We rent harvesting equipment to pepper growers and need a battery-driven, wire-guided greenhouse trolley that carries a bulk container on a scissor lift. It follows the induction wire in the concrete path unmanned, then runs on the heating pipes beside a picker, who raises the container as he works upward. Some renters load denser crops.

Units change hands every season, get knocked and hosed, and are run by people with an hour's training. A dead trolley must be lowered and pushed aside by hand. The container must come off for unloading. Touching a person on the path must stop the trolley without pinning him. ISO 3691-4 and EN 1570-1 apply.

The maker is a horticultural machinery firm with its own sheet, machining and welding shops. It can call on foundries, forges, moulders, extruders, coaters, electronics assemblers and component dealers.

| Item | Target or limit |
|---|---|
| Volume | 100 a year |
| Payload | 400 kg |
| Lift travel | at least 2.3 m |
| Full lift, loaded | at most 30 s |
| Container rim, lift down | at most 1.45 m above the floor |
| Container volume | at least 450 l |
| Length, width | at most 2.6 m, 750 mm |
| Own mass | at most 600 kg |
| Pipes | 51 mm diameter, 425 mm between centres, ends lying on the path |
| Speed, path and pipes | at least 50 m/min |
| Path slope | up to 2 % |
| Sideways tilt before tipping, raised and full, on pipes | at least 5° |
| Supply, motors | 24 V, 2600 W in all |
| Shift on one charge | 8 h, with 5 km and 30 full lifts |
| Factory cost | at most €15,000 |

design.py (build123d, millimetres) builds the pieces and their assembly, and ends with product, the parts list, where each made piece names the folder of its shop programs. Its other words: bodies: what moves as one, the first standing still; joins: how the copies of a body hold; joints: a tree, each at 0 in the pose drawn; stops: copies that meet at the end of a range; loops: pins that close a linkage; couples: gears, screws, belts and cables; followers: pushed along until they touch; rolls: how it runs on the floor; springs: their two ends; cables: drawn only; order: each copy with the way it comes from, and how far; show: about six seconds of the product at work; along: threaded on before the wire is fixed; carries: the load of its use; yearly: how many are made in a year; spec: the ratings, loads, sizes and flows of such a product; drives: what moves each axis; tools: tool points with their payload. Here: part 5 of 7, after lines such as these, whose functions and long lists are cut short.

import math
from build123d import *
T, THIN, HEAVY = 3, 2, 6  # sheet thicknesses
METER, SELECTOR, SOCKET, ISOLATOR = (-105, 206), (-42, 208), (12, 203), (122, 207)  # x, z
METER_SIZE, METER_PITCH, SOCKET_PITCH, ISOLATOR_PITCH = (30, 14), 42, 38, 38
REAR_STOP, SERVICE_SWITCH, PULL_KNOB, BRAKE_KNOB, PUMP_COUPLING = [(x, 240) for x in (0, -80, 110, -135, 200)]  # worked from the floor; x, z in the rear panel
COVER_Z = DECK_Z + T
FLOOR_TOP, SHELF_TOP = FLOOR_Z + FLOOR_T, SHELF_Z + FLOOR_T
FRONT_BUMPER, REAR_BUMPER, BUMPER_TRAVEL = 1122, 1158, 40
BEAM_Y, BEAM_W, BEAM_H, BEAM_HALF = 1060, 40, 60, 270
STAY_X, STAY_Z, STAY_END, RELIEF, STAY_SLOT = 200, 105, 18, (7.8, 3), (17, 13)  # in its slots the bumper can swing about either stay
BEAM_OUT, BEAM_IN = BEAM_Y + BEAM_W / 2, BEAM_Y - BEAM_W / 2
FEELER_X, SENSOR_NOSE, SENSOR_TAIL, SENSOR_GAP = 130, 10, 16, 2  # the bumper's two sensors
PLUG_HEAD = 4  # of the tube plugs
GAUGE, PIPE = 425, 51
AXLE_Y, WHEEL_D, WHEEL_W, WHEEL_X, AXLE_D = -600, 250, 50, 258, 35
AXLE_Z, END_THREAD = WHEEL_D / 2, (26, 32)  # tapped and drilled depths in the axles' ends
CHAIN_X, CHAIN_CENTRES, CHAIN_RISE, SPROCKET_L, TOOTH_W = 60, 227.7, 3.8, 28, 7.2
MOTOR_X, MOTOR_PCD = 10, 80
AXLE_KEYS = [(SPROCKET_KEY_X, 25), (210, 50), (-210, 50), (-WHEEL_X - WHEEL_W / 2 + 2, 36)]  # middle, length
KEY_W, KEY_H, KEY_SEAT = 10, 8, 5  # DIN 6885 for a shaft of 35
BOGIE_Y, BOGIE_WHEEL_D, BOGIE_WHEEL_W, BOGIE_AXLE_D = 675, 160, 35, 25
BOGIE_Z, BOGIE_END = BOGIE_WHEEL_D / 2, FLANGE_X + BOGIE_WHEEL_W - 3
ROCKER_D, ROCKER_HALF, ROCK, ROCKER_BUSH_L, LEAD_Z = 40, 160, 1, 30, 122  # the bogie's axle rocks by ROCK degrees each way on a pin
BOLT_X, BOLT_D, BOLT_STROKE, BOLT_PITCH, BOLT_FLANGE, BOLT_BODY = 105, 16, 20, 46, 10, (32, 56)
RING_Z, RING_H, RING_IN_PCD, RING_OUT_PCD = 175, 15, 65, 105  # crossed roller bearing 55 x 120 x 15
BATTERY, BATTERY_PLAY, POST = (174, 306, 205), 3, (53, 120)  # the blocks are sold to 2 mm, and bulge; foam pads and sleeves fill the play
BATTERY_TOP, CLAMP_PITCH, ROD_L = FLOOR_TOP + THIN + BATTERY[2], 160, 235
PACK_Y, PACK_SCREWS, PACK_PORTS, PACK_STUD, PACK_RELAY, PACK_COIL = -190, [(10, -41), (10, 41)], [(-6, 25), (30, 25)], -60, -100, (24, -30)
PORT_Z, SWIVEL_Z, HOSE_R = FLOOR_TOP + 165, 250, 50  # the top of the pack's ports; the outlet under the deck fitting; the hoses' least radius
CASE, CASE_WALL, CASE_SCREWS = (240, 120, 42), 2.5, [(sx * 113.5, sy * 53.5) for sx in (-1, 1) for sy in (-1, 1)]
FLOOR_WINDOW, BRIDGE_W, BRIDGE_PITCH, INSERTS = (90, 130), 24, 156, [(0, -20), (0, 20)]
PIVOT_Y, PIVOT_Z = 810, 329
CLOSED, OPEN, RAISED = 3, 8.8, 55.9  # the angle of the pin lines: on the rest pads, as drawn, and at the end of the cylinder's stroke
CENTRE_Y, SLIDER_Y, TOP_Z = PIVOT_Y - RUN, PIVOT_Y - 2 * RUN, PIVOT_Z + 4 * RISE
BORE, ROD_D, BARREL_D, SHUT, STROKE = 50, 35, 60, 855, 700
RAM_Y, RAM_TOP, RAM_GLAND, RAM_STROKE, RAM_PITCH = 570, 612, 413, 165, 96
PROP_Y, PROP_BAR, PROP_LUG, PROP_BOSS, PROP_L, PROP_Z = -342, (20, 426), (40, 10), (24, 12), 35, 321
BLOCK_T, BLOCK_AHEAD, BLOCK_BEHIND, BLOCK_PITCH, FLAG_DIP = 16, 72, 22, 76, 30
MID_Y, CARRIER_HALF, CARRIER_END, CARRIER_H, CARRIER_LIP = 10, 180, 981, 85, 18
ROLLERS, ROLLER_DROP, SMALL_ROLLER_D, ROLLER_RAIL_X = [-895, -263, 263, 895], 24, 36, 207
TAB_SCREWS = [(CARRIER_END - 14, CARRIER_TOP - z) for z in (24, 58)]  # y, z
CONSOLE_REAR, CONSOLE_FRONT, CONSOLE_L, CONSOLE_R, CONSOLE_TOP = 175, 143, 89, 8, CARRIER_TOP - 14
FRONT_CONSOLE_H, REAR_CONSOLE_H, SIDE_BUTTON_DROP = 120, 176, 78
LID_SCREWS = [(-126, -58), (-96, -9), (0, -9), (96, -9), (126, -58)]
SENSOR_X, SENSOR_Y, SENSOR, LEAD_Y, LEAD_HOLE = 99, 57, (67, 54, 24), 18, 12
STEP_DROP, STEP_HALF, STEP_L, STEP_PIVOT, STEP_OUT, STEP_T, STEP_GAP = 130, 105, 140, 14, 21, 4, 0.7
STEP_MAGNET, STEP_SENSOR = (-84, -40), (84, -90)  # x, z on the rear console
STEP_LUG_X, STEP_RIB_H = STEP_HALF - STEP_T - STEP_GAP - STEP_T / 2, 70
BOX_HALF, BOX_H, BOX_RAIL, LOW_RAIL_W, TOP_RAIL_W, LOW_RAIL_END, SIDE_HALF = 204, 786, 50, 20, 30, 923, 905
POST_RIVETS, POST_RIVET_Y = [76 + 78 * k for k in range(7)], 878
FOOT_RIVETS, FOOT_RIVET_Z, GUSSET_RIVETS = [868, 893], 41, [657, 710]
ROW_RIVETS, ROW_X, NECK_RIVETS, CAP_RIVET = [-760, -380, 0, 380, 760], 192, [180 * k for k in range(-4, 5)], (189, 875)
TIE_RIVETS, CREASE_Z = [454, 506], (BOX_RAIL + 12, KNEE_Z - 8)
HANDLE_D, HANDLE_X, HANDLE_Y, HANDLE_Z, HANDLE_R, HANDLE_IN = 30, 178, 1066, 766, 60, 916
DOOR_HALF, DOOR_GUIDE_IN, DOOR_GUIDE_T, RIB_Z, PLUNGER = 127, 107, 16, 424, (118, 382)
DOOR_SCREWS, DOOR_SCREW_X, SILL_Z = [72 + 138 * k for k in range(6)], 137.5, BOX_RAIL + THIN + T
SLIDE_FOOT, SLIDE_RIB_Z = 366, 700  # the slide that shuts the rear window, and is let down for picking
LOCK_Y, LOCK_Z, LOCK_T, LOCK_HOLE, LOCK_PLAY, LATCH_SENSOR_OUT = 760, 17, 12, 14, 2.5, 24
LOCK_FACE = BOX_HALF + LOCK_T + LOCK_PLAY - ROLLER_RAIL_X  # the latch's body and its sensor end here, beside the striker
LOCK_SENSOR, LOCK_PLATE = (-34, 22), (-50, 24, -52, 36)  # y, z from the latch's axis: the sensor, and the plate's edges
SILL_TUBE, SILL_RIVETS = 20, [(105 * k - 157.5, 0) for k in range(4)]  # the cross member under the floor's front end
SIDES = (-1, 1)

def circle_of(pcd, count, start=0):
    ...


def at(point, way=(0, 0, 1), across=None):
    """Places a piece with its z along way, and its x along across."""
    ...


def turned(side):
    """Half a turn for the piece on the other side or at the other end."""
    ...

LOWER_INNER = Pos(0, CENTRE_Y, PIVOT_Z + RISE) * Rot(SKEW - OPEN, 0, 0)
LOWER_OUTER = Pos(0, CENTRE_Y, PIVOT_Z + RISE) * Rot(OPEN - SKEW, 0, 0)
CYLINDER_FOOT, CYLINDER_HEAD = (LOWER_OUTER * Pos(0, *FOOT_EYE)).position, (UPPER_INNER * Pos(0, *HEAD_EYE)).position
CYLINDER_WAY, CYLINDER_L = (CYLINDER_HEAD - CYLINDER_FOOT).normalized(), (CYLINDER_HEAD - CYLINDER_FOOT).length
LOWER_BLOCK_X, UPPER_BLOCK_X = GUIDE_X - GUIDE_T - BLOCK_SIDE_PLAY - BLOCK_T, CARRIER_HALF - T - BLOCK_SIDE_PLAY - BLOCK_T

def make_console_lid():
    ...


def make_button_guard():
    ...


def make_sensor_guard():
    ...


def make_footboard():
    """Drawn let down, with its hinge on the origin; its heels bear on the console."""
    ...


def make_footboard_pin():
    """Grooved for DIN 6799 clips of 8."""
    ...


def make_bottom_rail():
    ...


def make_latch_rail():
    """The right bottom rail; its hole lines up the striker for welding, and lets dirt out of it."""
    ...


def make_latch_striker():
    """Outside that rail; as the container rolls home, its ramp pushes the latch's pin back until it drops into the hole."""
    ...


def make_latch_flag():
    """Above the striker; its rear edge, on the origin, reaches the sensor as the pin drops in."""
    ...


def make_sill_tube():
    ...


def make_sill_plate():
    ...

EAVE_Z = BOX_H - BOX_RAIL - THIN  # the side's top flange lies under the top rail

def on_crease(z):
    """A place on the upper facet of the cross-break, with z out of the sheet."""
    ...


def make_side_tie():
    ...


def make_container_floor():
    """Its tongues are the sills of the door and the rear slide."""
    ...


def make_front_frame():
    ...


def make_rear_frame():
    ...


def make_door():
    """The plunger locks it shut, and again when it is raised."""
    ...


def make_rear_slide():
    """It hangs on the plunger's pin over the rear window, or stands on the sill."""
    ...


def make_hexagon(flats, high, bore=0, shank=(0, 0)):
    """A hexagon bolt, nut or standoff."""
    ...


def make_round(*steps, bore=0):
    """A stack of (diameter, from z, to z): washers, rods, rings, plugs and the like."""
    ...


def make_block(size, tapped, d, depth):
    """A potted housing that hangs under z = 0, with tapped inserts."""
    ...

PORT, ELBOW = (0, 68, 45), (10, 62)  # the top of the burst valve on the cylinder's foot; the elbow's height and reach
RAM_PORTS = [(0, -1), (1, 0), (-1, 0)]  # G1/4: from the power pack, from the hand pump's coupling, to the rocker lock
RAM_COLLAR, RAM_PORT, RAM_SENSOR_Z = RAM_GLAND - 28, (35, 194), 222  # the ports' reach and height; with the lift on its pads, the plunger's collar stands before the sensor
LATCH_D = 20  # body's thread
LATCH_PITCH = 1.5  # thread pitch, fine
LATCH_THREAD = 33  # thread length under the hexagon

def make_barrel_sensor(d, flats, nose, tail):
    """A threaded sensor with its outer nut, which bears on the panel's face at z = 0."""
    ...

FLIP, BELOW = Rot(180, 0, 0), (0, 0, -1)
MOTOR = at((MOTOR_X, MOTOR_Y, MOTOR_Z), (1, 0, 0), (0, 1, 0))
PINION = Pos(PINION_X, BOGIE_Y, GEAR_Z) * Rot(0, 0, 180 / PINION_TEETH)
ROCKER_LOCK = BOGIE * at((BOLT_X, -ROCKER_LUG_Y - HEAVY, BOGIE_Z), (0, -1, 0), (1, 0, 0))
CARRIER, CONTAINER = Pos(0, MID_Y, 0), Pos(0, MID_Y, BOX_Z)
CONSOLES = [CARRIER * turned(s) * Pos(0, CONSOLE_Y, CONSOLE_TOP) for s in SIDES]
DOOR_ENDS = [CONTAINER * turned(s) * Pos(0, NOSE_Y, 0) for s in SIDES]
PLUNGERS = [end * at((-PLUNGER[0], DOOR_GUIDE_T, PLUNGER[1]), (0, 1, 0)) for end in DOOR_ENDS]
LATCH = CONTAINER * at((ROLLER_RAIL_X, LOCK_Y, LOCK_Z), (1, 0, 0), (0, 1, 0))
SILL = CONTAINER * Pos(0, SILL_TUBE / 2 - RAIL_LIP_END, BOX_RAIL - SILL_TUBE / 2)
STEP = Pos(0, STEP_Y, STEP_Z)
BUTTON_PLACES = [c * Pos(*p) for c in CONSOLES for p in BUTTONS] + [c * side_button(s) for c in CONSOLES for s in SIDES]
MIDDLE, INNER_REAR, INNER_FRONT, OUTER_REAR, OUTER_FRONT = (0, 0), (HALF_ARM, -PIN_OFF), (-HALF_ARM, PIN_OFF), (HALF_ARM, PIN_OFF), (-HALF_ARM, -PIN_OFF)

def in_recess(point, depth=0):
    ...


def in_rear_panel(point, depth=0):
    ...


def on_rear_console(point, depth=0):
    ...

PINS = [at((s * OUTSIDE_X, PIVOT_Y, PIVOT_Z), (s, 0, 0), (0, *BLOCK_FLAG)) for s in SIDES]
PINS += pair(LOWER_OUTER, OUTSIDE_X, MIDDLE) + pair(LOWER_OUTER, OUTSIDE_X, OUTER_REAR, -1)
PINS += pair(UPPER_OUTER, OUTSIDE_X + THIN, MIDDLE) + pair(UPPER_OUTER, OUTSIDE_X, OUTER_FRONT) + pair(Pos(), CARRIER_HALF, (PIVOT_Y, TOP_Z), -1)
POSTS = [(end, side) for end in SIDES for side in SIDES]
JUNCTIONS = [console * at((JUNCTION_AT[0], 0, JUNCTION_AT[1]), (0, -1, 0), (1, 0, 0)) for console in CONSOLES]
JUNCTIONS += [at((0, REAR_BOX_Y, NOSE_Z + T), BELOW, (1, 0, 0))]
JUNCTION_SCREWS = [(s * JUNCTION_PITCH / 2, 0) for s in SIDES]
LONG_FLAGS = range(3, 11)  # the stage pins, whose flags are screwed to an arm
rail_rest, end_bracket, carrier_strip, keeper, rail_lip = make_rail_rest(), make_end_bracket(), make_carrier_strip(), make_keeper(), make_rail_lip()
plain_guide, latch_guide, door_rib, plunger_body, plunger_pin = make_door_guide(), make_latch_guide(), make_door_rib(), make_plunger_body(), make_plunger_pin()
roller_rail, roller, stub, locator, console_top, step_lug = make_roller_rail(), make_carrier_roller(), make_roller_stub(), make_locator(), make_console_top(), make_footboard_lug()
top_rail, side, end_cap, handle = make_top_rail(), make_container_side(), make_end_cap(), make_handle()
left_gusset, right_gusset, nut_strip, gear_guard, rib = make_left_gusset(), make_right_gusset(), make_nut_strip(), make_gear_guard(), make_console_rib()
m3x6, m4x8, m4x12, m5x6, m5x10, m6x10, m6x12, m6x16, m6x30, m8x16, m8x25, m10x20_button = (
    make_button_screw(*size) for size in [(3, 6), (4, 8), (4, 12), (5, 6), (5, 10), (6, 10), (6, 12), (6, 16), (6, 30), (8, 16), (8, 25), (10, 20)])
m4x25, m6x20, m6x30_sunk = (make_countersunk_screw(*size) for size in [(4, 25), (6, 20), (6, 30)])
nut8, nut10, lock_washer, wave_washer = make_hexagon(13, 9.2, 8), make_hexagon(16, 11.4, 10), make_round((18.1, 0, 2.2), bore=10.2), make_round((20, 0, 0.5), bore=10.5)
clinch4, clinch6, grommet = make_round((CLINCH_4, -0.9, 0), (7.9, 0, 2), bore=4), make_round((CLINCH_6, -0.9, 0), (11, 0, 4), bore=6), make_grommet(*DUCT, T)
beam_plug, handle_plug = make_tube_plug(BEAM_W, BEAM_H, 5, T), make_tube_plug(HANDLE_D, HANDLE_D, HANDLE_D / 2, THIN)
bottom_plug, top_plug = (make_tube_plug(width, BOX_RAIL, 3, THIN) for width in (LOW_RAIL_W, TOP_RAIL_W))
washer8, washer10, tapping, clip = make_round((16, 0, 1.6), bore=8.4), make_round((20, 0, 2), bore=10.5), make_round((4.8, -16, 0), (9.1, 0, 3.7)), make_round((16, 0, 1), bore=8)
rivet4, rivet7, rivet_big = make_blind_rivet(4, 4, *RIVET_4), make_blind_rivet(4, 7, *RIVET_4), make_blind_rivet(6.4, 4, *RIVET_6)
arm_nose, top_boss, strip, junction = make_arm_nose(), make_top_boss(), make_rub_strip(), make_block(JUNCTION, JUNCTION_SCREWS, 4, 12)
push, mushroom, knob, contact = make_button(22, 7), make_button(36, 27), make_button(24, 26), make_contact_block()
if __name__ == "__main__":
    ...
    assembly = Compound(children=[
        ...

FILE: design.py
        CONSOLES[0] * Pos(0, 50, 0) * make_button_guard(),  # Button guard-1
        CONSOLES[0] * Pos(0, CONSOLE_L, 0) * make_console_lid(),  # Console lid-1
        *[CONSOLES[0] * at((x, CONSOLE_L + THIN, z), (0, 1, 0)) * m4x8 for x, z in LID_SCREWS],  # Lid screw
        *[CONSOLES[0] * at((x, CONSOLE_L - THIN, z), (0, -1, 0)) * clinch4 for x, z in LID_SCREWS],  # Lid nut
        *[at((s * (CARRIER_HALF + T), MID_Y + end * y, z), (s, 0, 0)) * m8x16 for end, s in POSTS for y, z in TAB_SCREWS],  # Console screw
        *[at((s * (CARRIER_HALF - T), MID_Y + end * y, z), (-s, 0, 0)) * nut8 for end, s in POSTS for y, z in TAB_SCREWS],  # Console nut
        CONSOLES[0] * Pos(SENSOR_X, SENSOR_Y, -FRONT_CONSOLE_H) * make_sensor_guard(),  # Sensor guard-1
        CONSOLES[0] * Pos(SENSOR_X, SENSOR_Y, -FRONT_CONSOLE_H - SENSOR[2]) * FLIP * make_block((*SENSOR[:2], SENSOR[2] - 1), [(-20, 0), (20, 0)], 4, 8),  # Distance sensor-1
        *[CONSOLES[0] * at((SENSOR_X + s * 20, SENSOR_Y, -FRONT_CONSOLE_H - SENSOR[2] - THIN), BELOW) * m4x8 for s in SIDES],  # Sensor screw
        *[place * junction for place in JUNCTIONS],  # Terminal box
        *[place * Pos(x, y, T) * m4x12 for place in JUNCTIONS for x, y in JUNCTION_SCREWS],  # Box screw
        *[BUTTON_PLACES[k] * knob for k in (0, 5)],  # Speed knob
        *[BUTTON_PLACES[k] * push for k in (1, 3, 6, 8)],  # Green button
        *[place * mushroom for place in (BUTTON_PLACES[2], BUTTON_PLACES[7], in_rear_panel(REAR_STOP))],  # Stop button
        *[BUTTON_PLACES[k] * push for k in (4, 9, 10, 11, 12, 13)],  # Black button
        *[place * Pos(0, 0, -THIN) * contact for place in BUTTON_PLACES],  # Contact block
        *[place * contact for place in (in_recess(SELECTOR, T), in_rear_panel(REAR_STOP, T), in_rear_panel(SERVICE_SWITCH, T))],  # Contact block
        *[STEP * Pos(s * STEP_LUG_X, 0, 0) * step_lug for s in SIDES],  # Footboard lug
        *[CONSOLES[1] * Pos(s * (STEP_HALF - STEP_T), 0, -REAR_CONSOLE_H) * rib for s in SIDES],  # Console rib
        *[STEP * at((s * (STEP_HALF - STEP_T), 0, 0), (-s, 0, 0)) * wave_washer for s in SIDES],  # Wave washer
        STEP * Rot(90, 0, 0) * make_footboard(),  # Footboard-1
        STEP * Rot(0, 90, 0) * make_footboard_pin(),  # Footboard pin-1
        *[STEP * at((s * (STEP_HALF + 0.32), 0, 0), (s, 0, 0)) * clip for s in SIDES],  # Clip
        on_rear_console(STEP_MAGNET) * make_round((25, 0, STEP_OUT - STEP_PIVOT), (4, -8, 0)),  # Footboard magnet-1
        on_rear_console(STEP_MAGNET, THIN) * FLIP * make_hexagon(7, 5, 4),  # Magnet nut-1
        on_rear_console(STEP_SENSOR) * make_barrel_sensor(12, 17, STEP_OUT - STEP_PIVOT - SENSOR_GAP, 35),  # Footboard sensor-1
        on_rear_console(STEP_SENSOR, THIN) * FLIP * make_hexagon(17, 4, 12),  # Footboard sensor nut-1
        # container
        CONTAINER * turned(-1) * Pos(BOX_HALF - LOW_RAIL_W / 2, 0, BOX_RAIL / 2) * make_bottom_rail(),  # Bottom rail-1
        CONTAINER * Pos(BOX_HALF - LOW_RAIL_W / 2, 0, BOX_RAIL / 2) * make_latch_rail(),  # Latch rail-1
        LATCH * Pos(0, 0, BOX_HALF - ROLLER_RAIL_X) * make_latch_striker(),  # Latch striker-1
        LATCH * Pos(LOCK_SENSOR[0] + 2, LOCK_SENSOR[1], BOX_HALF - ROLLER_RAIL_X) * make_latch_flag(),  # Latch flag-1
        *[CONTAINER * turned(s) * rail_lip for s in SIDES],  # Rail lip
        SILL * make_sill_tube(),  # Sill tube-1
        SILL * Pos(0, -SILL_TUBE / 2, 0) * make_sill_plate(),  # Sill plate-1
        *[SILL * at((x, -SILL_TUBE / 2 - THIN, z), (0, -1, 0)) * rivet4 for x, z in SILL_RIVETS],  # Sill rivet
        *[CONTAINER * turned(s) * Pos(BOX_HALF - TOP_RAIL_W / 2, 0, BOX_H - BOX_RAIL / 2) * top_rail for s in SIDES],  # Top rail
        *[CONTAINER * at((s * (BOX_HALF - LOW_RAIL_W / 2), end * (LOW_RAIL_END - PLUG_HEAD), BOX_RAIL / 2), (0, end, 0), (1, 0, 0)) * bottom_plug for end, s in POSTS],  # Bottom rail plug
        *[CONTAINER * at((s * (BOX_HALF - TOP_RAIL_W / 2), end * SIDE_HALF, BOX_H - BOX_RAIL / 2), (0, end, 0), (1, 0, 0)) * top_plug for end, s in POSTS],  # Top rail plug
        *[CONTAINER * turned(s) * side for s in SIDES],  # Container side
        CONTAINER * Pos(0, 0, BOX_RAIL + THIN) * make_container_floor(),  # Container floor-1
        CONTAINER * make_side_tie(),  # Side tie-1
        CONTAINER * turned(-1) * make_front_frame(),  # Front frame-1
        CONTAINER * make_rear_frame(),  # Rear frame-1
        *[CONTAINER * turned(s) * Pos(0, 0, BOX_H) * end_cap for s in SIDES],  # End cap
        *[CONTAINER * turned(s) * Pos(0, 0, HANDLE_Z) * handle for s in SIDES],  # Handle
        *[CONTAINER * at((s * HANDLE_X, end * HANDLE_IN, HANDLE_Z), (0, -end, 0)) * handle_plug for end, s in POSTS],  # Handle plug
        *[CONTAINER * turned(s) * left_gusset for s in SIDES],  # Left gusset
        *[CONTAINER * turned(s) * right_gusset for s in SIDES],  # Right gusset
        *[CONTAINER * at((s * (BOX_HALF + THIN), end * (POST_RIVET_Y + 4), z), (s, 0, 0)) * rivet_big for end, s in POSTS for z in GUSSET_RIVETS],  # Gusset rivet
        *[CONTAINER * at((s * (BOX_HALF + THIN), end * y, z), (s, 0, 0)) * rivet4 for s, end in POSTS for y, z in [(POST_RIVET_Y, z) for z in POST_RIVETS] + [(y, FOOT_RIVET_Z) for y in FOOT_RIVETS]],  # Post rivet
        *[CONTAINER * at((s * ROW_X, y, EAVE_Z), BELOW) * rivet4 for s in SIDES for y in NECK_RIVETS],  # Rail rivet
        *[CONTAINER * Pos(s * ROW_X, y, SILL_Z) * rivet7 for s in SIDES for y in ROW_RIVETS],  # Floor rivet
        *[CONTAINER * Pos(s * CAP_RIVET[0], end * CAP_RIVET[1], BOX_H + THIN) * rivet4 for end, s in POSTS],  # Cap rivet
        *[CONTAINER * turned(s) * on_crease(z) * rivet4 for s in SIDES for z in TIE_RIVETS],  # Tie rivet
        *[end * plain_guide for end in DOOR_ENDS],  # Door guide
        *[end * latch_guide for end in DOOR_ENDS],  # Latch guide
        *[end * at((s * DOOR_SCREW_X, DOOR_GUIDE_T, z), (0, 1, 0)) * m4x25 for end in DOOR_ENDS for s in SIDES for z in DOOR_SCREWS],  # Door guide screw
        *[end * Pos(s * DOOR_SCREW_X, -THIN, 0) * nut_strip for end in DOOR_ENDS for s in SIDES],  # Nut strip
        DOOR_ENDS[0] * Pos(0, 0.5, 0) * make_door(),  # Door-1
        DOOR_ENDS[1] * Pos(0, 0.5, 0) * make_rear_slide(),  # Rear slide-1
        *[end * Pos(0, 0.5 + THIN, z) * door_rib for end, z in zip(DOOR_ENDS, (RIB_Z, SLIDE_RIB_Z))],  # Door rib
        *[place * plunger_body for place in PLUNGERS],  # Plunger body
        *[place * plunger_pin for place in PLUNGERS],  # Plunger pin
    ])


# ---------------------------------------------------------------- the product
def n(name, *numbers):
    return [f"{name}-{k}" for k in numbers]


def row(name, last, first=1):
    return n(name, *range(first, last + 1))


def one(*names):
    return [f"{name}-1" for name in names]


def both(*names):
    return [copy for name in names for copy in n(name, 1, 2)]


def made(material, finish, *names):
    return {name: {"folder": name.lower().replace(" ", "_"), "material": material, "finish": finish} for name in names}


def standard(size, *names, finish="zinc steel"):
    return {name: {"bought": size, "finish": finish} for name in names}


def unit(size, material, finish, grams, threads=None):
    return {"bought": size, "material": material, "finish": finish, "grams": grams, **({"threads": threads} if threads else {})}


def thread(male, d, pitch, first, last, centres=((0, 0),)):
    return [{"male": male, "d": d, "pitch": pitch, "from": [x, y, first], "to": [x, y, last]} for x, y in centres]


def joined(how, copy, *others):
    return [[copy, other, how] for other in others]


def paired(how, these, those):
    return [[a, b, how] for a, b in zip(these, those)]


def xyz(place):
    return [round(v, 3) for v in (place.position if isinstance(place, Location) else place)]


def axis_of(place):
    return xyz(place.z_axis.direction)


def put(copies, way=None, travel=60, **more):
    return {"put": copies, **({"from": way, "travel": travel} if way else {}), **more}


def sides(left, right, travel=60, sense=1):
    """Copies that come from the left and from the right."""
    return [put(left, [-sense, 0, 0], travel), put(right, [sense, 0, 0], travel)]


def group(name, *steps):
    return {"group": name, "steps": list(steps)}


STEEL, STRONG, SOFT_STEEL, ALU, POM = "mild steel S235", "structural steel S355", "free-cutting steel 11SMnPb30", "aluminium 5052-H32", "acetal (POM)"
PIN_STEEL = "alloy steel 42CrMo4"
BLUE, ORANGE, GREY, ZINC = "#24395c paint", "#ff7a0a paint", "#485a5e paint", "zinc steel"
X, Y, Z, LEFT, FRONT, UNDER = [1, 0, 0], [0, 1, 0], [0, 0, 1], [-1, 0, 0], [0, -1, 0], [0, 0, -1]
PANEL_THREAD = thread(True, 22, 1.5, -1, -14)
CYLINDER_NAME = "hydraulic cylinder 50/35 x 700, single-acting, bushed and greased eye ends for 25 mm pins, burst valve, 250 bar"
RAM_NAME = f"hydraulic plunger ram 25 x {RAM_STROKE}, flange mounted, 250 bar"
MOTOR_NAME = "DC gear motor 24 V 500 W, 16:1, 200 rpm, with encoder and spring brake, whose hand release has a switch"
STEER_NAME = "worm gear motor 24 V 60 W, 15 rpm, 25 N m, multi-turn absolute encoder"
SLEW_NAME = "bolted crossed roller bearing 55 x 120 x 15, static 29.5 kN"
UNIT_NAME = "oval flanged bearing unit UCFL207, shaft 35, bolts 130 apart"
SEALED_NAME = "sealed deep groove ball bearing 6005-2RS, 25 x 47 x 12, greased for life"
KEYED_NAME, FREE_NAME = "polyurethane drive wheel 250 x 50, bore 35 with keyway, 900 kg", "polyurethane wheel 250 x 50, bore 35, ball-bearing, 900 kg"
ISOLATOR_NAME, PLUNGER_NAME = "battery isolator 24 V 150 A with key", "index plunger M10x1, pin 5, travel 5, short knob"
LATCH_NAME, PULL_NAME = "index plunger M20x1.5, pin 12, travel 12, sprung, without rest position", "pull knob M12 with Bowden cable, travel 15, spring return"
BRAKE_NAME, LOCK_NAME = "pull knob M12 with Bowden cable, travel 15, turn to lock", f"hydraulic locking cylinder 22/{BOLT_D} x {BOLT_STROKE}, single-acting, spring return, hardened taper bolt, 250 bar, with built-in switch 24 V 200 mA, on while the bolt is home"

PIECES = {
    **made(STEEL, BLUE, "Floor", "Bulkhead", "Side skirt", "Front panel", "Rear panel", "Nose floor", "Recess", "Bar spacer", "Front bar", "Shelf", "Bearing plate", "Bogie beam", "Bumper beam",
           "Battery tray", "Deck", "Service cover", "Steering cover", "Ram cover", "Cover tab", "Aerial guard", "Hatch", "Slider guide", "Prop guide", "Prop boss", "Prop peg", "Chain guard", "Gear guard", "Cable tray"),
    **made(STRONG, BLUE, "Saddle", "Front stay", "Bogie fork", "Rocker lug", "Prop lug"),
    **{f"{end} {part}": {"folder": folder, "material": STEEL, "finish": finish} for end, finish in (("Front", BLUE), ("Rear", ORANGE)) for part, folder in (("bumper", "bumper"), ("rim", "bumper_rim"))},
    **made(STEEL, ORANGE, "Arm doubler", "Arm end", "Arm nose", "Top end", "Rub strip", "Arm patch", "Arm bead", "Stop bridge", "Front tie"),
    **made(STRONG, ORANGE, "Lower inner arm", "Lower outer arm", "Upper inner arm", "Upper outer arm", "Pin boss", "Stage boss", "Bush boss", "Top boss", "Cross tube", "Torque tube", "Lower slide axle", "Upper slide axle",
           "Foot plate", "Heel plate", "Foot lug", "Head lug", "Ram bridge", "Brace tube", "Arm cheek", "Arm strap", "Front cross tube", "Rear cross tube", "Rear stay"),
    **made(STEEL, ZINC, "Battery clamp", "Motor bracket", "End washer", "Wheel washer", "Pin flag", "Pivot block", "Bumper bar", "Roller rail", "Locator", "Console rib", "Front console back",
           "Rear console back", "Front console shell", "Rear console shell", "Console top", "Console floor", "Console lid", "Button guard", "Sensor guard", "Rail rest", "End bracket", "Carrier strip", "Latch plate",
           "Latch spacer", "Sensor bridge", "Bar strip", "Corner plate"),
    **made(STRONG, ZINC, "Roller hub", "Roller web", "Roller rim", "Bogie roller", "Keeper", "Carrier", "Roller stub", "Hook", "Footboard", "Footboard lug", "Prop bar"),
    **made(PIN_STEEL, ZINC, "Pivot pin", "Cylinder pin"),
    **made("alloy steel 34CrNiMo6", "chrome", "Stage pin"),
    **made(SOFT_STEEL, ZINC, "Axle spacer", "Bogie spacer", "Bearing spacer", "Footboard pin"),
    **made("steel C45", ZINC, "Drive axle", "Bogie axle", "Steering gear", "Steering pinion"),
    **made("stainless spring steel 301", "stainless steel", "Bumper spring"),
    **made(POM, "#77787a plastic", "Roller flange", "Bogie wheel", "Carrier roller"),
    **made(POM, "black plastic", "Lower slide block", "Upper slide block"),
    **made(POM, "#4c4850 plastic", "Door guide", "Latch guide"),
    **made("PP", "#d2d2d6 plastic", "Corner cap"),
    **made(STEEL, GREY, "Bottom rail", "Latch rail", "Rail lip", "Top rail", "Front frame", "Rear frame", "End cap", "Handle", "Left gusset", "Right gusset", "Nut strip", "Latch striker", "Latch flag", "Sill tube", "Sill plate"),
    **made(ALU, "aluminium", "Container side", "Container floor", "Side tie", "Door", "Rear slide", "Door rib"),
    **made("FR4", "green", "Control board"),
    **standard("ISO7380 M3x6", "Board screw", "Meter screw"), **standard("ISO7380 M4x8", "Lid screw", "Sensor screw", "Recess screw", "Corner plate screw"), **standard("ISO7380 M4x12", "Socket screw", "Box screw", "Case screw"),
    **standard("ISO7380 M5x6", "Strip screw"), **standard("ISO7380 M6x8", "Rocker screw"), **standard("ISO7380 M8x25", "Bracket screw"), **standard("ISO4017 M8x35", "Prop bolt"), **standard("ISO7380 M3x5", "Bar strip screw"),
    **standard("ISO4035 M20x1.5", "Latch nut"), **standard("ISO4035 M16x1.5", "Coupling nut"), **standard("ISO4035 M12", "Lowering nut", "Brake nut"), **standard("ISO10511 M4", "Magnet nut"),
    **standard("ISO7380 M5x10", "Unit screw"), **standard("ISO7380 M6x10", "Isolator screw", "Gear guard screw"), **standard("ISO7380 M6x12", "Deck screw", "Flag screw", "Roller screw", "Chain guard screw"),
    **standard("ISO7380 M6x16", "Motor screw", "Antenna screw", "Lock screw", "Guide screw"), **standard("ISO4762 M6x60", "Steering screw"), **standard("ISO7380 M6x30", "Long flag screw"),
    **standard("ISO7380 M8x16", "Console screw"), **standard("ISO7380 M10x20", "Pack screw"), **standard("CLINCH M4", "Socket nut", "Lid nut"), **standard("CLINCH M6", "Deck nut", "Flag nut"),
    **standard("ISO4762 M5x16", "Ring screw"), **standard("ISO4762 M5x25", "Gear screw"), **standard("ISO4762 M8x20", "Fork screw"), **standard("ISO4762 M8x35", "Block screw"),
    **standard("ISO10642 M4x25", "Door guide screw", finish="blackened steel"), **standard("ISO10642 M6x20", "Flange screw"), **standard("ISO10642 M6x30", "Wheel screw"),
    **standard("ISO4017 M10x20", "End screw"), **standard("ISO4017 M10x30", "Ram bolt"), **standard("ISO4017 M14x30", "Bearing bolt"),
    **standard("ISO7040 M6", "Aerial nut"), **standard("DIN137 M10", "Wave washer"), **standard("ISO4026 M6x10", "Sprocket screw"), **standard("ISO4026 M5x6", "Pinion screw"),
    **standard("ISO7040 M8", "Battery nut", "Bracket nut", "Block nut", "Console nut"), **standard("ISO7040 M10", "Stay nut", "Ram nut"), **standard("ISO7089 M8", "Bracket washer"), **standard("ISO7089 M10", "Stay washer"),
    **standard("TAPPING 4.8x16", "Cap screw"), **standard(f"ROD M8x{ROD_L}", "Battery rod"), **standard("DIN6799 8", "Clip"),
    **{name: unit("blind rivet 4 x 8, dome, aluminium, grip 3 to 5", "aluminium", "aluminium", 0.33) for name in ("Post rivet", "Rail rivet", "Cap rivet", "Tie rivet", "Sill rivet")},
    "Floor rivet": unit("blind rivet 4 x 12, dome, aluminium, grip 6.5 to 8.5", "aluminium", "aluminium", 0.4),
    "Gusset rivet": unit("blind rivet 6.4 x 12, dome, aluminium, grip 3 to 6", "aluminium", "aluminium", 1.2),
    **{name: unit(f"parallel key DIN 6885 A {KEY_W} x {KEY_H} x {AXLE_KEYS[k][1]}", "steel C45", "steel", 0.6 * AXLE_KEYS[k][1]) for name, k in (("Sprocket key", 0), ("Roller key", 1), ("Wheel key", 3))},
    "Standoff": unit("hexagon standoff M3 x 10, male and female", "brass", "brass", 2, thread(True, 3, 0.5, 0, -8) + thread(False, 3, 0.5, 10, 3)),
    **{name: unit(size, "mild steel strip with sintered bronze and PTFE lining", "tin-plated steel", grams) for name, size, grams in (
        ("Bush", "flanged composite bush 20 x 23 x 21.5, flange 30", 20), ("Stage bush", "flanged composite bush 25 x 28 x 21.5, flange 35", 25),
        ("Back bush", "wrapped composite bush 25 x 28 x 30", 28), ("Rocker bush", "wrapped composite bush 20 x 23 x 30", 23))},
    "Deck plug": unit("snap-in hole plug 16, head 28, for 3 mm sheet", "PA6", "#d2d2d6 plastic", 4), "Cover plug": unit("snap-in hole plug 16, head 28, for 2.5 mm sheet", "PA6", "#d2d2d6 plastic", 4),
    "Lock washer": unit("spring lock washer M10, DIN 127 B, 10.2 x 18.1 x 2.2", "spring steel", ZINC, 2.6),
    "Duct grommet": unit("rectangular grommet 44 x 52 for 3 mm sheet", "rubber EPDM", "black rubber", 3),
    "Battery pad": unit("self-adhesive EPDM foam strip 30 x 3, 120 long", "foam", "black rubber", 2), "Rod sleeve": unit(f"EPDM foam tube 8 x 14, {BATTERY[2]} long", "foam", "black rubber", 3),
    "Deck grommet": unit("rectangular grommet 44 x 52 for a wall of 9", "rubber EPDM", "black rubber", 5), "Slot grommet": unit("oval grommet 56 x 16 for 3 mm sheet", "rubber EPDM", "black rubber", 1),
    **{name: unit(f"ribbed tube plug {size}", "LDPE", "black plastic", grams)
       for name, size, grams in (("Beam plug", "60 x 40", 13), ("Bottom rail plug", "50 x 20", 6), ("Top rail plug", "50 x 30", 8), ("Handle plug", "30 round", 4))},
    "Axle sprocket": unit("sprocket 08B-1, 25 teeth, bore 35, keyway 10", "steel C45", "steel", 700, [{"male": False, "d": 6, "pitch": 1, "from": [32.5, 0, SPROCKET_L / 2], "to": [20.8, 0, SPROCKET_L / 2]}]),
    "Motor sprocket": unit("sprocket 08B-1, 15 teeth, bore 20, keyway 6", "steel C45", "steel", 320, [{"male": False, "d": 6, "pitch": 1, "from": [22.5, 0, SPROCKET_L / 2], "to": [12.8, 0, SPROCKET_L / 2]}]),
    "Chain": unit("roller chain 08B-1, simplex, 56 pitches", "steel", "grey steel", 500),
    "Bearing housing": unit(UNIT_NAME, "cast iron", "green paint", 770), "Bearing seat": unit(UNIT_NAME, "bearing steel 100Cr6", "bright steel", 264),
    "Bearing insert": unit(UNIT_NAME, "bearing steel 100Cr6", "bright steel", 216),
    "Inner ring": unit(SEALED_NAME, "bearing steel 100Cr6", "bright steel", 25), "Outer ring": unit(SEALED_NAME, "bearing steel 100Cr6", "bright steel", 55),
    "Drive wheel": unit(KEYED_NAME, "cast iron", "grey paint", 6400), "Drive tyre": unit(KEYED_NAME, "polyurethane", "#c8402e plastic", 500),
    "Free wheel": unit(FREE_NAME, "cast iron", "grey paint", 6400), "Free tyre": unit(FREE_NAME, "polyurethane", "#c8402e plastic", 500), "Free wheel race": unit(FREE_NAME, "bearing steel", "bright steel", 190),
    "Drive motor": unit(MOTOR_NAME, "steel", "black paint", 10500, thread(False, 6, 1, 0, -16, circle_of(MOTOR_PCD, 4, 45))), "Drive shaft": unit(MOTOR_NAME, "steel", "steel", 200),
    "Steering motor": unit(STEER_NAME, "aluminium", "black paint", 2100), "Steering shaft": unit(STEER_NAME, "steel", "steel", 80),
    "Slewing outer ring": unit(SLEW_NAME, "bearing steel", "ground steel", 631),
    "Slewing inner ring": unit(SLEW_NAME, "bearing steel", "ground steel", 369, thread(False, 5, 0.8, 0, RING_H, circle_of(RING_IN_PCD, 8))),
    "Cylinder barrel": unit(CYLINDER_NAME, "steel", "black paint", 6500, [{"male": False, "d": 13.16, "pitch": 1.337, "from": PORT, "to": [0, PORT[1] - 14, PORT[2]]}]), "Cylinder rod": unit(CYLINDER_NAME, "steel", "chrome", 6800),
    "Ram barrel": unit(RAM_NAME, "steel", "black paint", 1500, [{"male": False, "d": 13.16, "pitch": 1.337, "from": [21 * x, 21 * y, RAM_PORT[1]], "to": [8 * x, 8 * y, RAM_PORT[1]]} for x, y in RAM_PORTS]
                       + [{"male": False, "d": 12, "pitch": 1, "from": [-21, 0, RAM_SENSOR_Z], "to": [-16, 0, RAM_SENSOR_Z]}]),
    "Ram hose end": unit("hydraulic hose end G1/4 for DN6, 400 bar", "steel", ZINC, 40, thread(True, 13.16, 1.337, 0, -11)),
    "Lock hose end": unit("hydraulic hose end G1/4 for DN2, 400 bar", "steel", ZINC, 35, thread(True, 13.16, 1.337, 0, -11)),
    "Rocker lock": unit(LOCK_NAME, "steel", "black paint", 300), "Lock bolt": unit(LOCK_NAME, "steel", "chrome", 90),
    "Ram sensor": unit("pressure-proof inductive sensor M12x1, 24 V, range 1.5 mm, 350 bar", "steel", ZINC, 30, thread(True, 12, 1, 0, -4.5)),
    "Ram plunger": unit(RAM_NAME, "steel", "chrome", 800, thread(False, 12, 1.75, RAM_TOP - 39, RAM_TOP - 61)),
    "Ram cap": unit("thrust pad 28 with M12 stud, hardened", "steel", "black paint", 190, thread(True, 12, 1.75, RAM_TOP - 39, RAM_TOP - 57)),
    **{name: unit("hydraulic elbow G1/4 with DN6 hose end, 400 bar", "steel", ZINC, 110, thread(True, 13.16, 1.337, 0, -11)) for name in ("Hose elbow", "Pack elbow")},
    "Swivel elbow": unit("hydraulic swivel nut elbow G1/4 with DN6 hose end, 400 bar", "steel", ZINC, 100, thread(False, 13.16, 1.337, COVER_Z - 24 - SWIVEL_Z, COVER_Z - 36 - SWIVEL_Z)),
    "Hose clamp": unit("weld-on hose clamp DIN 3015 for 12 mm", "steel", "black plastic", 70),
    "Pump coupling": unit("hydraulic bulkhead coupling M16x1.5 with check valve and cap, 400 bar", "steel", ZINC, 90, thread(True, 16, 1.5, -1, -25)),
    "Lowering guide": unit(PULL_NAME, "steel", ZINC, 35, thread(True, 12, 1.75, -1, -45)), "Lowering knob": unit(PULL_NAME, "steel", "red plastic", 20),
    "Brake guide": unit(BRAKE_NAME, "steel", ZINC, 35, thread(True, 12, 1.75, -1, -45)), "Brake knob": unit(BRAKE_NAME, "steel", "yellow plastic", 20),
    "Horn": unit("panel sounder M30x1.5, 24 V 0.5 W, 95 dB at 1 m, IP65", "PA6", "black plastic", 45, thread(True, 30, 1.5, -1, -30)),
    "Warning lamp": unit("panel beacon M30x1.5, amber, flashing, 24 V 2 W, IP65", "PC", "#ffb000 plastic", 45, thread(True, 30, 1.5, -1, -30)),
    "Conduit clip": unit("snap-in clip for NW10 conduit", "PA6", "black plastic", 1),
    "Terminal cover": unit("insulating boot for a battery post", "rubber EPDM", "black rubber", 10),
    "Board case": unit("die-cast case IP65, 240 x 120 x 42", "aluminium", "grey paint", 400, thread(False, 4, 0.7, CASE[2], CASE[2] - 14, CASE_SCREWS)),
    "Case lid": unit("cable entry plate IP65, 240 x 120, with gasket and membrane grommets", "aluminium", "grey paint", 230),
    "Fuse block": unit("fuse block 24 V, three ways, with fuses of 30, 15 and 7.5 A", "PA6-GF30", "black plastic", 120),
    "Footboard magnet": unit("pot magnet 25 x 7 with stud M4, 40 N", "steel", ZINC, 19, thread(True, 4, 0.7, 0, -8)),
    "Footboard sensor": unit("inductive sensor M12x1, 24 V 200 mA, range 4 mm, on while it sees metal", "brass", "nickel", 25, thread(True, 12, 1, -1, -35)),
    "Footboard sensor nut": unit("sensor nut M12x1", "brass", "nickel", 4, thread(False, 12, 1, 0, 4)),
    "Ranger": unit("ultrasonic distance sensor M30x1.5, 24 V 1 W, range 3.5 m, output 0 to 10 V", "brass", "nickel", 150, thread(True, 30, 1.5, -1, -55)),
    **{name: unit("sensor nut M30x1.5", "brass", "nickel", 17, thread(False, 30, 1.5, 0, 5)) for name in ("Ranger nut", "Signal nut")},
    "Service switch": unit("selector switch head 22 mm, 3 positions, spring return", "PA6", "black plastic", 20, PANEL_THREAD),
    "Latch body": unit(LATCH_NAME, "steel", ZINC, 66, thread(True, LATCH_D, LATCH_PITCH, -1, -LATCH_THREAD)), "Latch pin": unit(LATCH_NAME, "steel", "black plastic", 66),
    "Latch sensor": unit("inductive sensor M12x1, 24 V 200 mA, range 6 mm, on while it sees metal", "brass", "nickel", 25, thread(True, 12, 1, 0, LOCK_FACE - 2 * LOCK_T)),
    "Lead gland": unit("snap-in cable gland 12, for a cable of 4", "PA6", "black plastic", 2),
    "Deck fitting": unit("hydraulic bulkhead elbow G1/4 with DN6 hose ends, 400 bar", "steel", ZINC, 140, thread(True, 13.16, 1.337, -1, -36)),
    "Fitting nut": unit("bulkhead lock nut G1/4", "steel", ZINC, 8, thread(False, 13.16, 1.337, 0, 6)),
    "Conduit gland": unit("snap-in gland for NW10 conduit", "PA6", "black plastic", 4),
    "Conduit bushing": unit("snap bushing 16.5, cable grommet", "PA6", "black plastic", 1), "Lead bushing": unit("snap bushing 12, cable grommet", "PA6", "black plastic", 0.5),
    "Lug bushing": unit("snap bushing 12 for a wall of 6, cable grommet", "PA6", "black plastic", 0.5),
    "Rest pad": unit("nylon rest pad 20 on an M6 stud", "PA6", "black plastic", 8, thread(True, 6, 1, 0, -6)),  # its stud only keeps it in place
    "Terminal box": unit("potted terminal box 24 V, 12 ways", "PA6-GF30", "black plastic", 90, thread(False, 4, 0.7, 0, -12, JUNCTION_SCREWS)),
    "Power pack": unit("hydraulic power pack 24 V 2 kW, 4 l/min, 200 bar, 2.5 l tank, with contactor, check valve, lowering valve with manual release, "
                       "pressure-compensated flow control of 2.5 l/min behind that valve, and relief at 220 bar", "steel", "dark grey paint", 15000,
                       thread(False, 10, 1.5, 0, 20, PACK_SCREWS) + thread(False, 13.16, 1.337, PORT_Z - FLOOR_TOP, PORT_Z - FLOOR_TOP - 14, PACK_PORTS)),
    "Battery": unit("lead-acid traction battery 12 V 110 Ah", "PP", "dark grey plastic", 32000),
    "Traction driver": unit("DC motor controller 24 V 90 A, four-quadrant, with a limit input for one direction", "aluminium", "black paint", 700),
    "Steering driver": unit("DC servo controller 24 V 10 A", "aluminium", "black paint", 200),
    "Main contactor": unit("DC contactor 24 V 150 A", "PA6-GF30", "black plastic", 450),
    "Radio": unit("radio modem 868 MHz, 24 V 2 W", "aluminium", "aluminium", 120),
    "Main fuse": unit("fuse holder with strip fuse 125 A", "PA6-GF30", "black plastic", 150),
    "Tilt switch": unit("tilt switch 2 degrees, 24 V 200 mA, on while level", "PA6-GF30", "black plastic", 80),
    "Marker reader": unit("floor marker reader 24 V 2 W", "PA6-GF30", "black plastic", 180, thread(False, 5, 0.8, 0, -10, INSERTS)),
    "Rail sensor": unit("inductive rail sensor 24 V, 30 mm range, flush-mountable", "PA6-GF30", "yellow plastic", 90, thread(False, 5, 0.8, 0, -10, INSERTS)),
    "Guidance antenna": unit("passive wire guidance antenna, two potted coils of 10 mH with a common return", "PA6-GF30", "black plastic", 450, thread(False, 6, 1, 0, -14, [(-20, 0), (20, 0)])),
    "Distance sensor": unit("infrared distance sensor 24 V 2 W, output 0 to 10 V", "PC", "black plastic", 110, thread(False, 4, 0.7, 0, -8, [(-20, 0), (20, 0)])),
    "Bumper sensor": unit("inductive sensor M18x1, 24 V 200 mA, range 5 mm, on while it sees metal", "brass", "nickel", 90, thread(True, 18, 1, -1, -BEAM_W - SENSOR_NOSE)),
    "Sensor nut": unit("sensor nut M18x1", "brass", "nickel", 6, thread(False, 18, 1, 0, 4)),
    "Aerial": unit("rod aerial 868 MHz, stud M6", "ABS", "white plastic", 25, thread(True, 6, 1, 0, -12)),
    "Battery meter": unit("battery and hour meter 24 V", "ABS", "dark grey plastic", 25),
    "Charging socket": unit("charging socket 24 V 32 A with sprung lid", "PA6", "#8f7f96 plastic", 110),
    "Isolator": unit(ISOLATOR_NAME, "PA6-GF30", "black plastic", 160, thread(False, 6, 1, 0, -12, [(0, s * ISOLATOR_PITCH / 2) for s in SIDES])), "Isolator key": unit(ISOLATOR_NAME, "PA6", "red plastic", 15),
    "Selector": unit("selector switch head 22 mm, 3 positions", "PA6", "black plastic", 20, PANEL_THREAD),
    "Speed knob": unit("speed potentiometer head 22 mm", "PA6", "black plastic", 20, PANEL_THREAD),
    "Green button": unit("push button head 22 mm, flush, green", "PA6", "#3fae8c plastic", 15, PANEL_THREAD),
    "Black button": unit("push button head 22 mm, flush, black", "PA6", "black plastic", 15, PANEL_THREAD),
    "Stop button": unit("emergency stop head 22 mm, low mushroom, twist release", "PA6", "red plastic", 30, PANEL_THREAD),
    "Contact block": unit("contact block 24 V 6 A with fixing ring, 22 mm", "PA6", "dark grey plastic", 25, thread(False, 22, 1.5, 0, -14)),
    "Plunger body": unit(PLUNGER_NAME, "steel", ZINC, 10, thread(True, 10, 1, -1, 0.5 + T - DOOR_GUIDE_T)), "Plunger pin": unit(PLUNGER_NAME, "steel", "#4c4850 plastic", 8),
}
for name in PIECES:
    if name.endswith("rivet"):
        PIECES[name]["set"] = True

for name, shoulder in (("Front stay", FRONT_BUMPER - T - BEAM_IN), ("Rear stay", REAR_BUMPER - T - BEAM_IN)):
    PIECES[name]["threads"] = thread(True, 10, 1.5, shoulder + STAY_END, shoulder + RELIEF[1])


def flag_screw(k):
    return n("Long flag screw", LONG_FLAGS.index(k) + 1) if k in LONG_FLAGS else n("Flag screw", k - len(LONG_FLAGS) * (k > LONG_FLAGS[-1]))


def shank(k):
    """The pin at each flag: fixed pivots, stage pins, top pivots, the cylinder's eyes."""
    return n("Stage pin", k - 2) if k in LONG_FLAGS else n("Cylinder pin", k - len(PINS)) if k > len(PINS) else n("Pivot pin", k - len(LONG_FLAGS) * (k > 2))


def flag_pins(*numbers):
    return [copy for k in numbers for copy in shank(k) + n("Pin flag", k) + flag_screw(k)]


ROCKER_COPIES = n("Pivot pin", 5) + n("Pin flag", 15)
CARRIER_COPIES = one("Carrier", "Hook", "Front console back", "Rear console back", "Front console shell", "Rear console shell", "Console floor", "Button guard", "Console lid", "Sensor guard",
                     "Distance sensor", "Lead bushing", "Footboard pin", "Footboard magnet", "Magnet nut", "Footboard sensor", "Footboard sensor nut", "Latch plate", "Latch body", "Latch nut",
                     "Latch spacer", "Latch sensor", "Lead gland", "Corner plate")
CARRIER_COPIES += both("Roller rail", "Console top", "Sensor screw", "Speed knob", "Stop button", "Footboard lug", "Clip", "Pin boss", "Locator", "Carrier strip") + flag_pins(11, 12)
CARRIER_COPIES += both("Flag nut", "Console rib", "Wave washer", "Corner plate screw") + row("Lid nut", 5) + row("Console nut", 8) + row("Keeper", 4) + row("End bracket", 4) + row("Conduit clip", 5)
CARRIER_COPIES += row("Roller stub", 8) + row("Roller screw", 8) + row("Rail rest", 8) + row("Strip screw", 8) + row("Lid screw", 5) + row("Console screw", 8)
CARRIER_COPIES += row("Green button", 4) + row("Black button", 6) + row("Contact block", 14) + both("Terminal box") + row("Box screw", 4)
CONTAINER_COPIES = one("Container floor", "Side tie", "Front frame", "Rear frame", "Bottom rail", "Latch rail", "Latch striker", "Latch flag", "Sill tube", "Sill plate") + both("Door guide", "Latch guide", "Plunger body")
CONTAINER_COPIES += both("Rail lip", "Top rail", "Container side", "End cap", "Handle", "Left gusset", "Right gusset") + row("Gusset rivet", 8) + row("Post rivet", 36)
CONTAINER_COPIES += row("Rail rivet", 18) + row("Floor rivet", 10) + row("Cap rivet", 4) + row("Tie rivet", 4) + row("Door guide screw", 24)
CONTAINER_COPIES += row("Nut strip", 4) + row("Bottom rail plug", 4) + row("Top rail plug", 4) + row("Handle plug", 4) + row("Sill rivet", 4)
LOW_RAILS = one("Bottom rail", "Latch rail")

BODIES = {
    "chassis": one("Floor"),
    "axle": one("Drive axle", "Sprocket key", "Wheel key", "Axle sprocket", "Sprocket screw", "Drive wheel", "Drive tyre", "Free wheel race") + row("Flange screw", 8)
    + both("Roller key", "Bearing insert", "Axle spacer", "Roller hub", "Roller web", "Roller rim", "Roller flange", "Wheel washer", "Lock washer", "End screw"),
    "free wheel": one("Free wheel", "Free tyre"),
    "motor shaft": one("Drive shaft", "Motor sprocket") + n("Sprocket screw", 2),
    "bogie": one("Bogie fork", "Slewing inner ring", "Steering gear", "Guidance antenna", "Rocker screw", "Rocker lock") + both("Rocker lug", "Antenna screw", "Lock screw") + row("Lug bushing", 3)
    + row("Gear screw", 8) + row("Fork screw", 4) + ROCKER_COPIES,
    "lock bolt": one("Lock bolt"),
    "rocker": one("Bogie axle", "Rocker bush") + both("Bogie spacer", "Bearing spacer", "End washer") + row("Inner ring", 4) + n("Lock washer", 3, 4) + n("End screw", 3, 4),
    **{name: n("Bogie roller", k) + n("Bogie wheel", k) + n("Outer ring", 2 * k - 1, 2 * k) + row("Wheel screw", 4 * k, 4 * k - 3) for name, k in (("left roller", 1), ("right roller", 2))},
    "pinion": one("Steering pinion", "Steering shaft", "Pinion screw"),
    "bumper": one("Rear bumper", "Rear rim", "Bumper bar") + both("Rear stay") + n("Stay nut", 3, 4),
    "lower inner frame": both("Lower inner arm", "Bush boss", "Bush", "Conduit gland", "Slot grommet") + one("Brace tube", "Cross tube", "Front cross tube") + row("Stage bush", 4) + row("Back bush", 4) + row("Arm nose", 4),
    "lower outer frame": both("Lower outer arm", "Foot lug") + row("Rub strip", 4) + row("Arm patch", 4) + row("Arm end", 4) + row("Stage boss", 4) + one("Lower slide axle", "Foot plate", "Heel plate", "Hose clamp") + flag_pins(3, 4, 5, 6, 13),
    "upper inner frame": both("Upper inner arm", "Head lug", "Arm cheek", "Arm bead", "Top end") + row("Arm strap", 4) + n("Bush boss", 3, 4) + row("Stage bush", 8, 5) + row("Back bush", 8, 5) + n("Arm nose", 5, 6)
    + one("Torque tube", "Rear cross tube", "Upper slide axle", "Ram bridge", "Stop bridge") + row("Rest pad", 8, 5) + flag_pins(14),
    "upper outer frame": both("Upper outer arm", "Arm doubler", "Top boss", "Conduit bushing") + row("Rest pad", 4) + n("Arm end", 5, 6) + n("Top end", 3, 4) + row("Stage boss", 8, 5) + n("Conduit gland", 3, 4) + n("Bush", 3, 4) + one("Front tie") + flag_pins(7, 8, 9, 10),
    "lower left block": n("Lower slide block", 1), "lower right block": n("Lower slide block", 2),
    "upper left block": n("Upper slide block", 1), "upper right block": n("Upper slide block", 2),
    "barrel": one("Cylinder barrel", "Hose elbow"), "rod": one("Cylinder rod"), "ram": one("Ram plunger", "Ram cap"),
    "prop": one("Prop bolt"), "prop bar": one("Prop bar"), "lowering knob": one("Lowering knob"), "brake knob": one("Brake knob"),
    "carrier": CARRIER_COPIES, **{f"carrier roller {k}": n("Carrier roller", k) for k in range(1, 9)}, "footboard": one("Footboard"), "latch": one("Latch pin"),
    "container": CONTAINER_COPIES, "door": one("Door", "Door rib"), "plunger": one("Plunger pin"), "rear slide": one("Rear slide") + n("Door rib", 2), "rear plunger": n("Plunger pin", 2),
}

JOINS = [
    # MAG welds of the chassis, deck and bumpers; long seams are stitched, 30 in 150, and beads under a mating piece are dressed flush
    *joined("weld", "Floor-1", *n("Bulkhead", 2, 3, 4), *both("Side skirt"), "Battery tray-1"),
    *[j for skirt in both("Side skirt") for j in joined("weld", skirt, *row("Bulkhead", 4), *both("Nose floor"), *one("Shelf", "Bogie beam", "Saddle", "Front panel", "Rear panel"))],
    *[j for plate in both("Bearing plate") for j in joined("weld", plate, *both("Bulkhead"))],
    *paired("weld", both("Nose floor") * 2, one("Front panel", "Rear panel") + both("Bumper beam")), *joined("weld", "Shelf-1", "Nose floor-1"),
    *joined("weld", "Recess-1", "Front panel-1", "Nose floor-1"), *joined("weld", "Front panel-1", *both("Bar spacer")), *joined("weld", "Front bar-1", *both("Bar spacer")),
    *joined("weld", "Deck-1", "Aerial guard-1", "Cover tab-1"), *paired("snap", one("Deck", "Service cover"), one("Deck plug", "Cover plug")), *joined("rests", "Hatch-1", "Deck-1"),
    *joined("weld", "Cable tray-1", *both("Bulkhead")), *joined("snap", "Saddle-1", *both("Deck grommet")), *paired("weld", one("Slider guide", "Prop guide"), both("Prop lug")),
    *joined("weld", "Prop guide-1", "Prop boss-1", *both("Prop peg")), *joined("glue", "Battery tray-1", *row("Battery pad", 6)), *paired("press", n("Battery", 1, 1, 2, 2), row("Terminal cover", 4)),
    *joined("press", "Recess-1", *row("Socket nut", 4)), *paired("press", one("Front panel", "Rear panel") * 2 + n("Side skirt", 1, 1, 2, 2), row("Deck nut", 8)),
    *paired("snap", n("Bulkhead", 1, 1, 2, 2, 3, 3, 4, 4), row("Duct grommet", 8)),
    *paired("press", both("Bumper beam") * 2, row("Beam plug", 4)),  # a tube plug's ribs are sold a millimetre over the bore, and drawn as they sit
    *joined("weld", "Front bumper-1", "Front rim-1", *both("Front stay")), *joined("weld", "Rear bumper-1", "Rear rim-1", *both("Rear stay")),
    # running gear
    *paired("weld", both("Roller web") * 2, both("Roller hub", "Roller rim")),
    *paired("press", n("Bogie roller", 1, 1, 2, 2), row("Outer ring", 4)),
    *joined("weld", "Bogie fork-1", *both("Rocker lug")), *paired("snap", n("Rocker lug", 2, 1, 1), row("Lug bushing", 3)), *joined("weld", *ROCKER_COPIES), *joined("press", "Rocker bush-1", "Bogie axle-1"),
    # the four frames
    *paired("weld", both("Lower inner arm", "Upper inner arm", "Upper outer arm", "Lower outer arm", "Lower outer arm"), row("Bush boss", 4) + both("Top boss") + row("Rub strip", 4)),
    *paired("weld", both("Lower inner arm") * 2 + both("Upper inner arm"), row("Arm nose", 6)), *paired("weld", both("Upper inner arm", "Upper outer arm"), row("Top end", 4)),
    *paired("weld", both("Lower outer arm") * 2 + both("Upper inner arm"), row("Arm patch", 4) + both("Arm bead")), *paired("snap", both("Lower inner arm"), both("Slot grommet")),
    *paired("snap", both("Arm nose") + n("Arm end", 5, 6) + n("Top end", 3, 4) + one("Console floor", "Rear console back"), row("Conduit gland", 4) + both("Conduit bushing") + one("Lead bushing", "Lead gland")),
    *paired("weld", both("Lower outer arm") * 2 + both("Upper outer arm") * 2, row("Stage boss", 8)),
    *paired("weld", both("Lower outer arm") * 2 + both("Upper outer arm"), row("Arm end", 6)),
    *[j for tube in both("Lower inner arm") for j in joined("weld", tube, *one("Cross tube", "Front cross tube", "Brace tube"))],
    *[j for tube in both("Lower outer arm") for j in joined("weld", tube, *one("Lower slide axle", "Foot plate", "Heel plate"))], *joined("weld", "Foot plate-1", "Hose clamp-1"),
    *[j for tube in both("Upper inner arm") for j in joined("weld", tube, *one("Rear cross tube", "Upper slide axle", "Stop bridge"))],
    *paired("weld", both("Upper inner arm"), both("Arm cheek")), *[j for plate in both("Arm cheek") for j in joined("weld", plate, *one("Torque tube", "Ram bridge"))],
    *[j for plate in both("Foot lug") for j in joined("weld", plate, "Foot plate-1", "Heel plate-1")], *joined("weld", "Torque tube-1", "Ram bridge-1", *both("Head lug")),
    *paired("weld", both("Upper inner arm") * 2 + both("Upper outer arm"), row("Arm strap", 4) + both("Arm doubler")), *joined("weld", "Front tie-1", *both("Upper outer arm")),
    # a wrapped bush is sold 0.05 over its H7 seat, and drawn as it sits
    *paired("press", row("Bush", 4), n("Cross tube", 1, 1) + both("Top boss")),
    *paired("press", row("Stage bush", 8) + row("Back bush", 8), (both("Bush boss") + n("Front cross tube", 1, 1) + n("Bush boss", 3, 4) + n("Rear cross tube", 1, 1)) * 2),
    *[[*shank(k), f"Pin flag-{k}", "weld"] for k in range(1, 15)],
    # carrier, consoles and container
    *joined("weld", "Carrier-1", "Hook-1", *both("Pin boss", "Locator"), *row("Keeper", 4), *row("Roller stub", 8), *row("Rail rest", 8), *row("End bracket", 4)),
    *joined("press", "Carrier-1", *both("Flag nut")), *joined("snap", "Carrier-1", *row("Conduit clip", 5)), *joined("weld", "Latch spacer-1", "Roller rail-2", "Latch plate-1"), *joined("press", "Front console shell-1", *row("Lid nut", 5)),
    *[j for plate in both("Console rib") for j in joined("weld", plate, *one("Rear console shell", "Rear console back"))],
    *joined("weld", "Front console shell-1", *one("Front console back", "Console top", "Console floor")), *joined("weld", "Rear console shell-1", "Rear console back-1", "Console top-2", *both("Footboard lug")),
    *paired("weld", one("Console top", "Console floor", "Door", "Rear slide"), one("Button guard", "Sensor guard") + both("Door rib")),
    *paired("weld", one("Front frame", "Rear frame") * 2, both("End cap", "Handle")), *paired("weld", n("Front frame", 1, 1) + n("Rear frame", 1, 1), row("Nut strip", 4)), *paired("weld", LOW_RAILS, both("Rail lip")),
    *joined("weld", "Latch rail-1", "Latch striker-1", "Latch flag-1"), *joined("weld", "Sill tube-1", *both("Rail lip")),
    *paired("press", LOW_RAILS * 2 + both("Top rail") * 2 + n("Handle", 1, 1, 2, 2), row("Bottom rail plug", 4) + row("Top rail plug", 4) + row("Handle plug", 4)),
]


def hinge(name, on, moves, place, axis=X, **more):
    return {"name": name, "type": "hinge", "on": on, "moves": moves, "at": xyz(place), "axis": axis, **more}


def slide(name, on, moves, place, axis, ends, **more):
    return {"name": name, "type": "slide", "on": on, "moves": moves, "at": xyz(place), "axis": axis, "range": ends, **more}


def centre(frame, point):
    return xyz(frame * Pos(0, *point))


LIFT, CYLINDER_TRAVEL = [round(CLOSED - OPEN, 1), round(RAISED - OPEN, 1)], [round(SHUT - CYLINDER_L, 2), round(SHUT + STROKE - CYLINDER_L, 2)]
STEER, DOOR_LIFT, SLIDE_DROP, BUMPER_SWING, UNSCREWED = 60, BOX_H - SILL_Z, SILL_Z - SLIDE_FOOT, 3, -360 * PROP_L / 1.25
BLOCKS = [(f"{level} {hand} block", frame, (s * (x + BLOCK_T / 2), SLIDER_Y, z), on) for level, frame, x, z, on in (("lower", "lower outer frame", LOWER_BLOCK_X, PIVOT_Z, "chassis"), ("upper", "upper inner frame", UPPER_BLOCK_X, TOP_Z, "carrier"))
          for hand, s in (("left", -1), ("right", 1))]
JOINTS = [
    hinge("travel", "chassis", "axle", (0, AXLE_Y, AXLE_Z)),
    hinge("free wheel", "axle", "free wheel", (WHEEL_X + WHEEL_W / 2, AXLE_Y, AXLE_Z)),
    hinge("drive motor", "chassis", "motor shaft", MOTOR),
    hinge("steer", "chassis", "bogie", (0, BOGIE_Y, RING_Z), Z, range=[-STEER, STEER]),
    hinge("steering motor", "chassis", "pinion", PINION, Z),
    slide("rocker lock", "bogie", "lock bolt", ROCKER_LOCK, FRONT, [0, BOLT_STROKE], holds_by="load"),
    hinge("rocker", "bogie", "rocker", (0, BOGIE_Y, BOGIE_Z), Y, range=[-ROCK, ROCK], holds_by="load", after={"rocker lock": BOLT_STROKE}),
    *[hinge(f"{hand} roller", "rocker", f"{hand} roller", (s * GAUGE / 2, BOGIE_Y, BOGIE_Z)) for hand, s in (("left", -1), ("right", 1))],
    {"name": "bumper", "type": "turn-slide", "on": "chassis", "moves": "bumper", "at": [0, BEAM_Y, STAY_Z], "axis": FRONT, "about": Z,
     "range": {"slide": [0, BUMPER_TRAVEL], "turn": [-BUMPER_SWING, BUMPER_SWING]}, "after": {"bumper.slide": BUMPER_TRAVEL / 2}},
    slide("lowering knob", "chassis", "lowering knob", in_rear_panel(PULL_KNOB), Y, [0, 15]),
    slide("brake knob", "chassis", "brake knob", in_rear_panel(BRAKE_KNOB), Y, [0, 15]),
    hinge("lift", "chassis", "lower inner frame", (0, PIVOT_Y, PIVOT_Z), LEFT, range=LIFT),
    hinge("lower centre", "lower inner frame", "lower outer frame", centre(LOWER_OUTER, MIDDLE)),
    hinge("rear stage pin", "lower outer frame", "upper inner frame", centre(LOWER_OUTER, OUTER_REAR)),
    hinge("front stage pin", "lower inner frame", "upper outer frame", centre(LOWER_INNER, INNER_FRONT)),
    hinge("upper pivot", "upper outer frame", "carrier", (0, PIVOT_Y, TOP_Z)),
    hinge("cylinder foot", "lower outer frame", "barrel", CYLINDER_FOOT),
    slide("cylinder", "barrel", "rod", CYLINDER_HEAD, [round(v, 6) for v in CYLINDER_WAY], CYLINDER_TRAVEL),
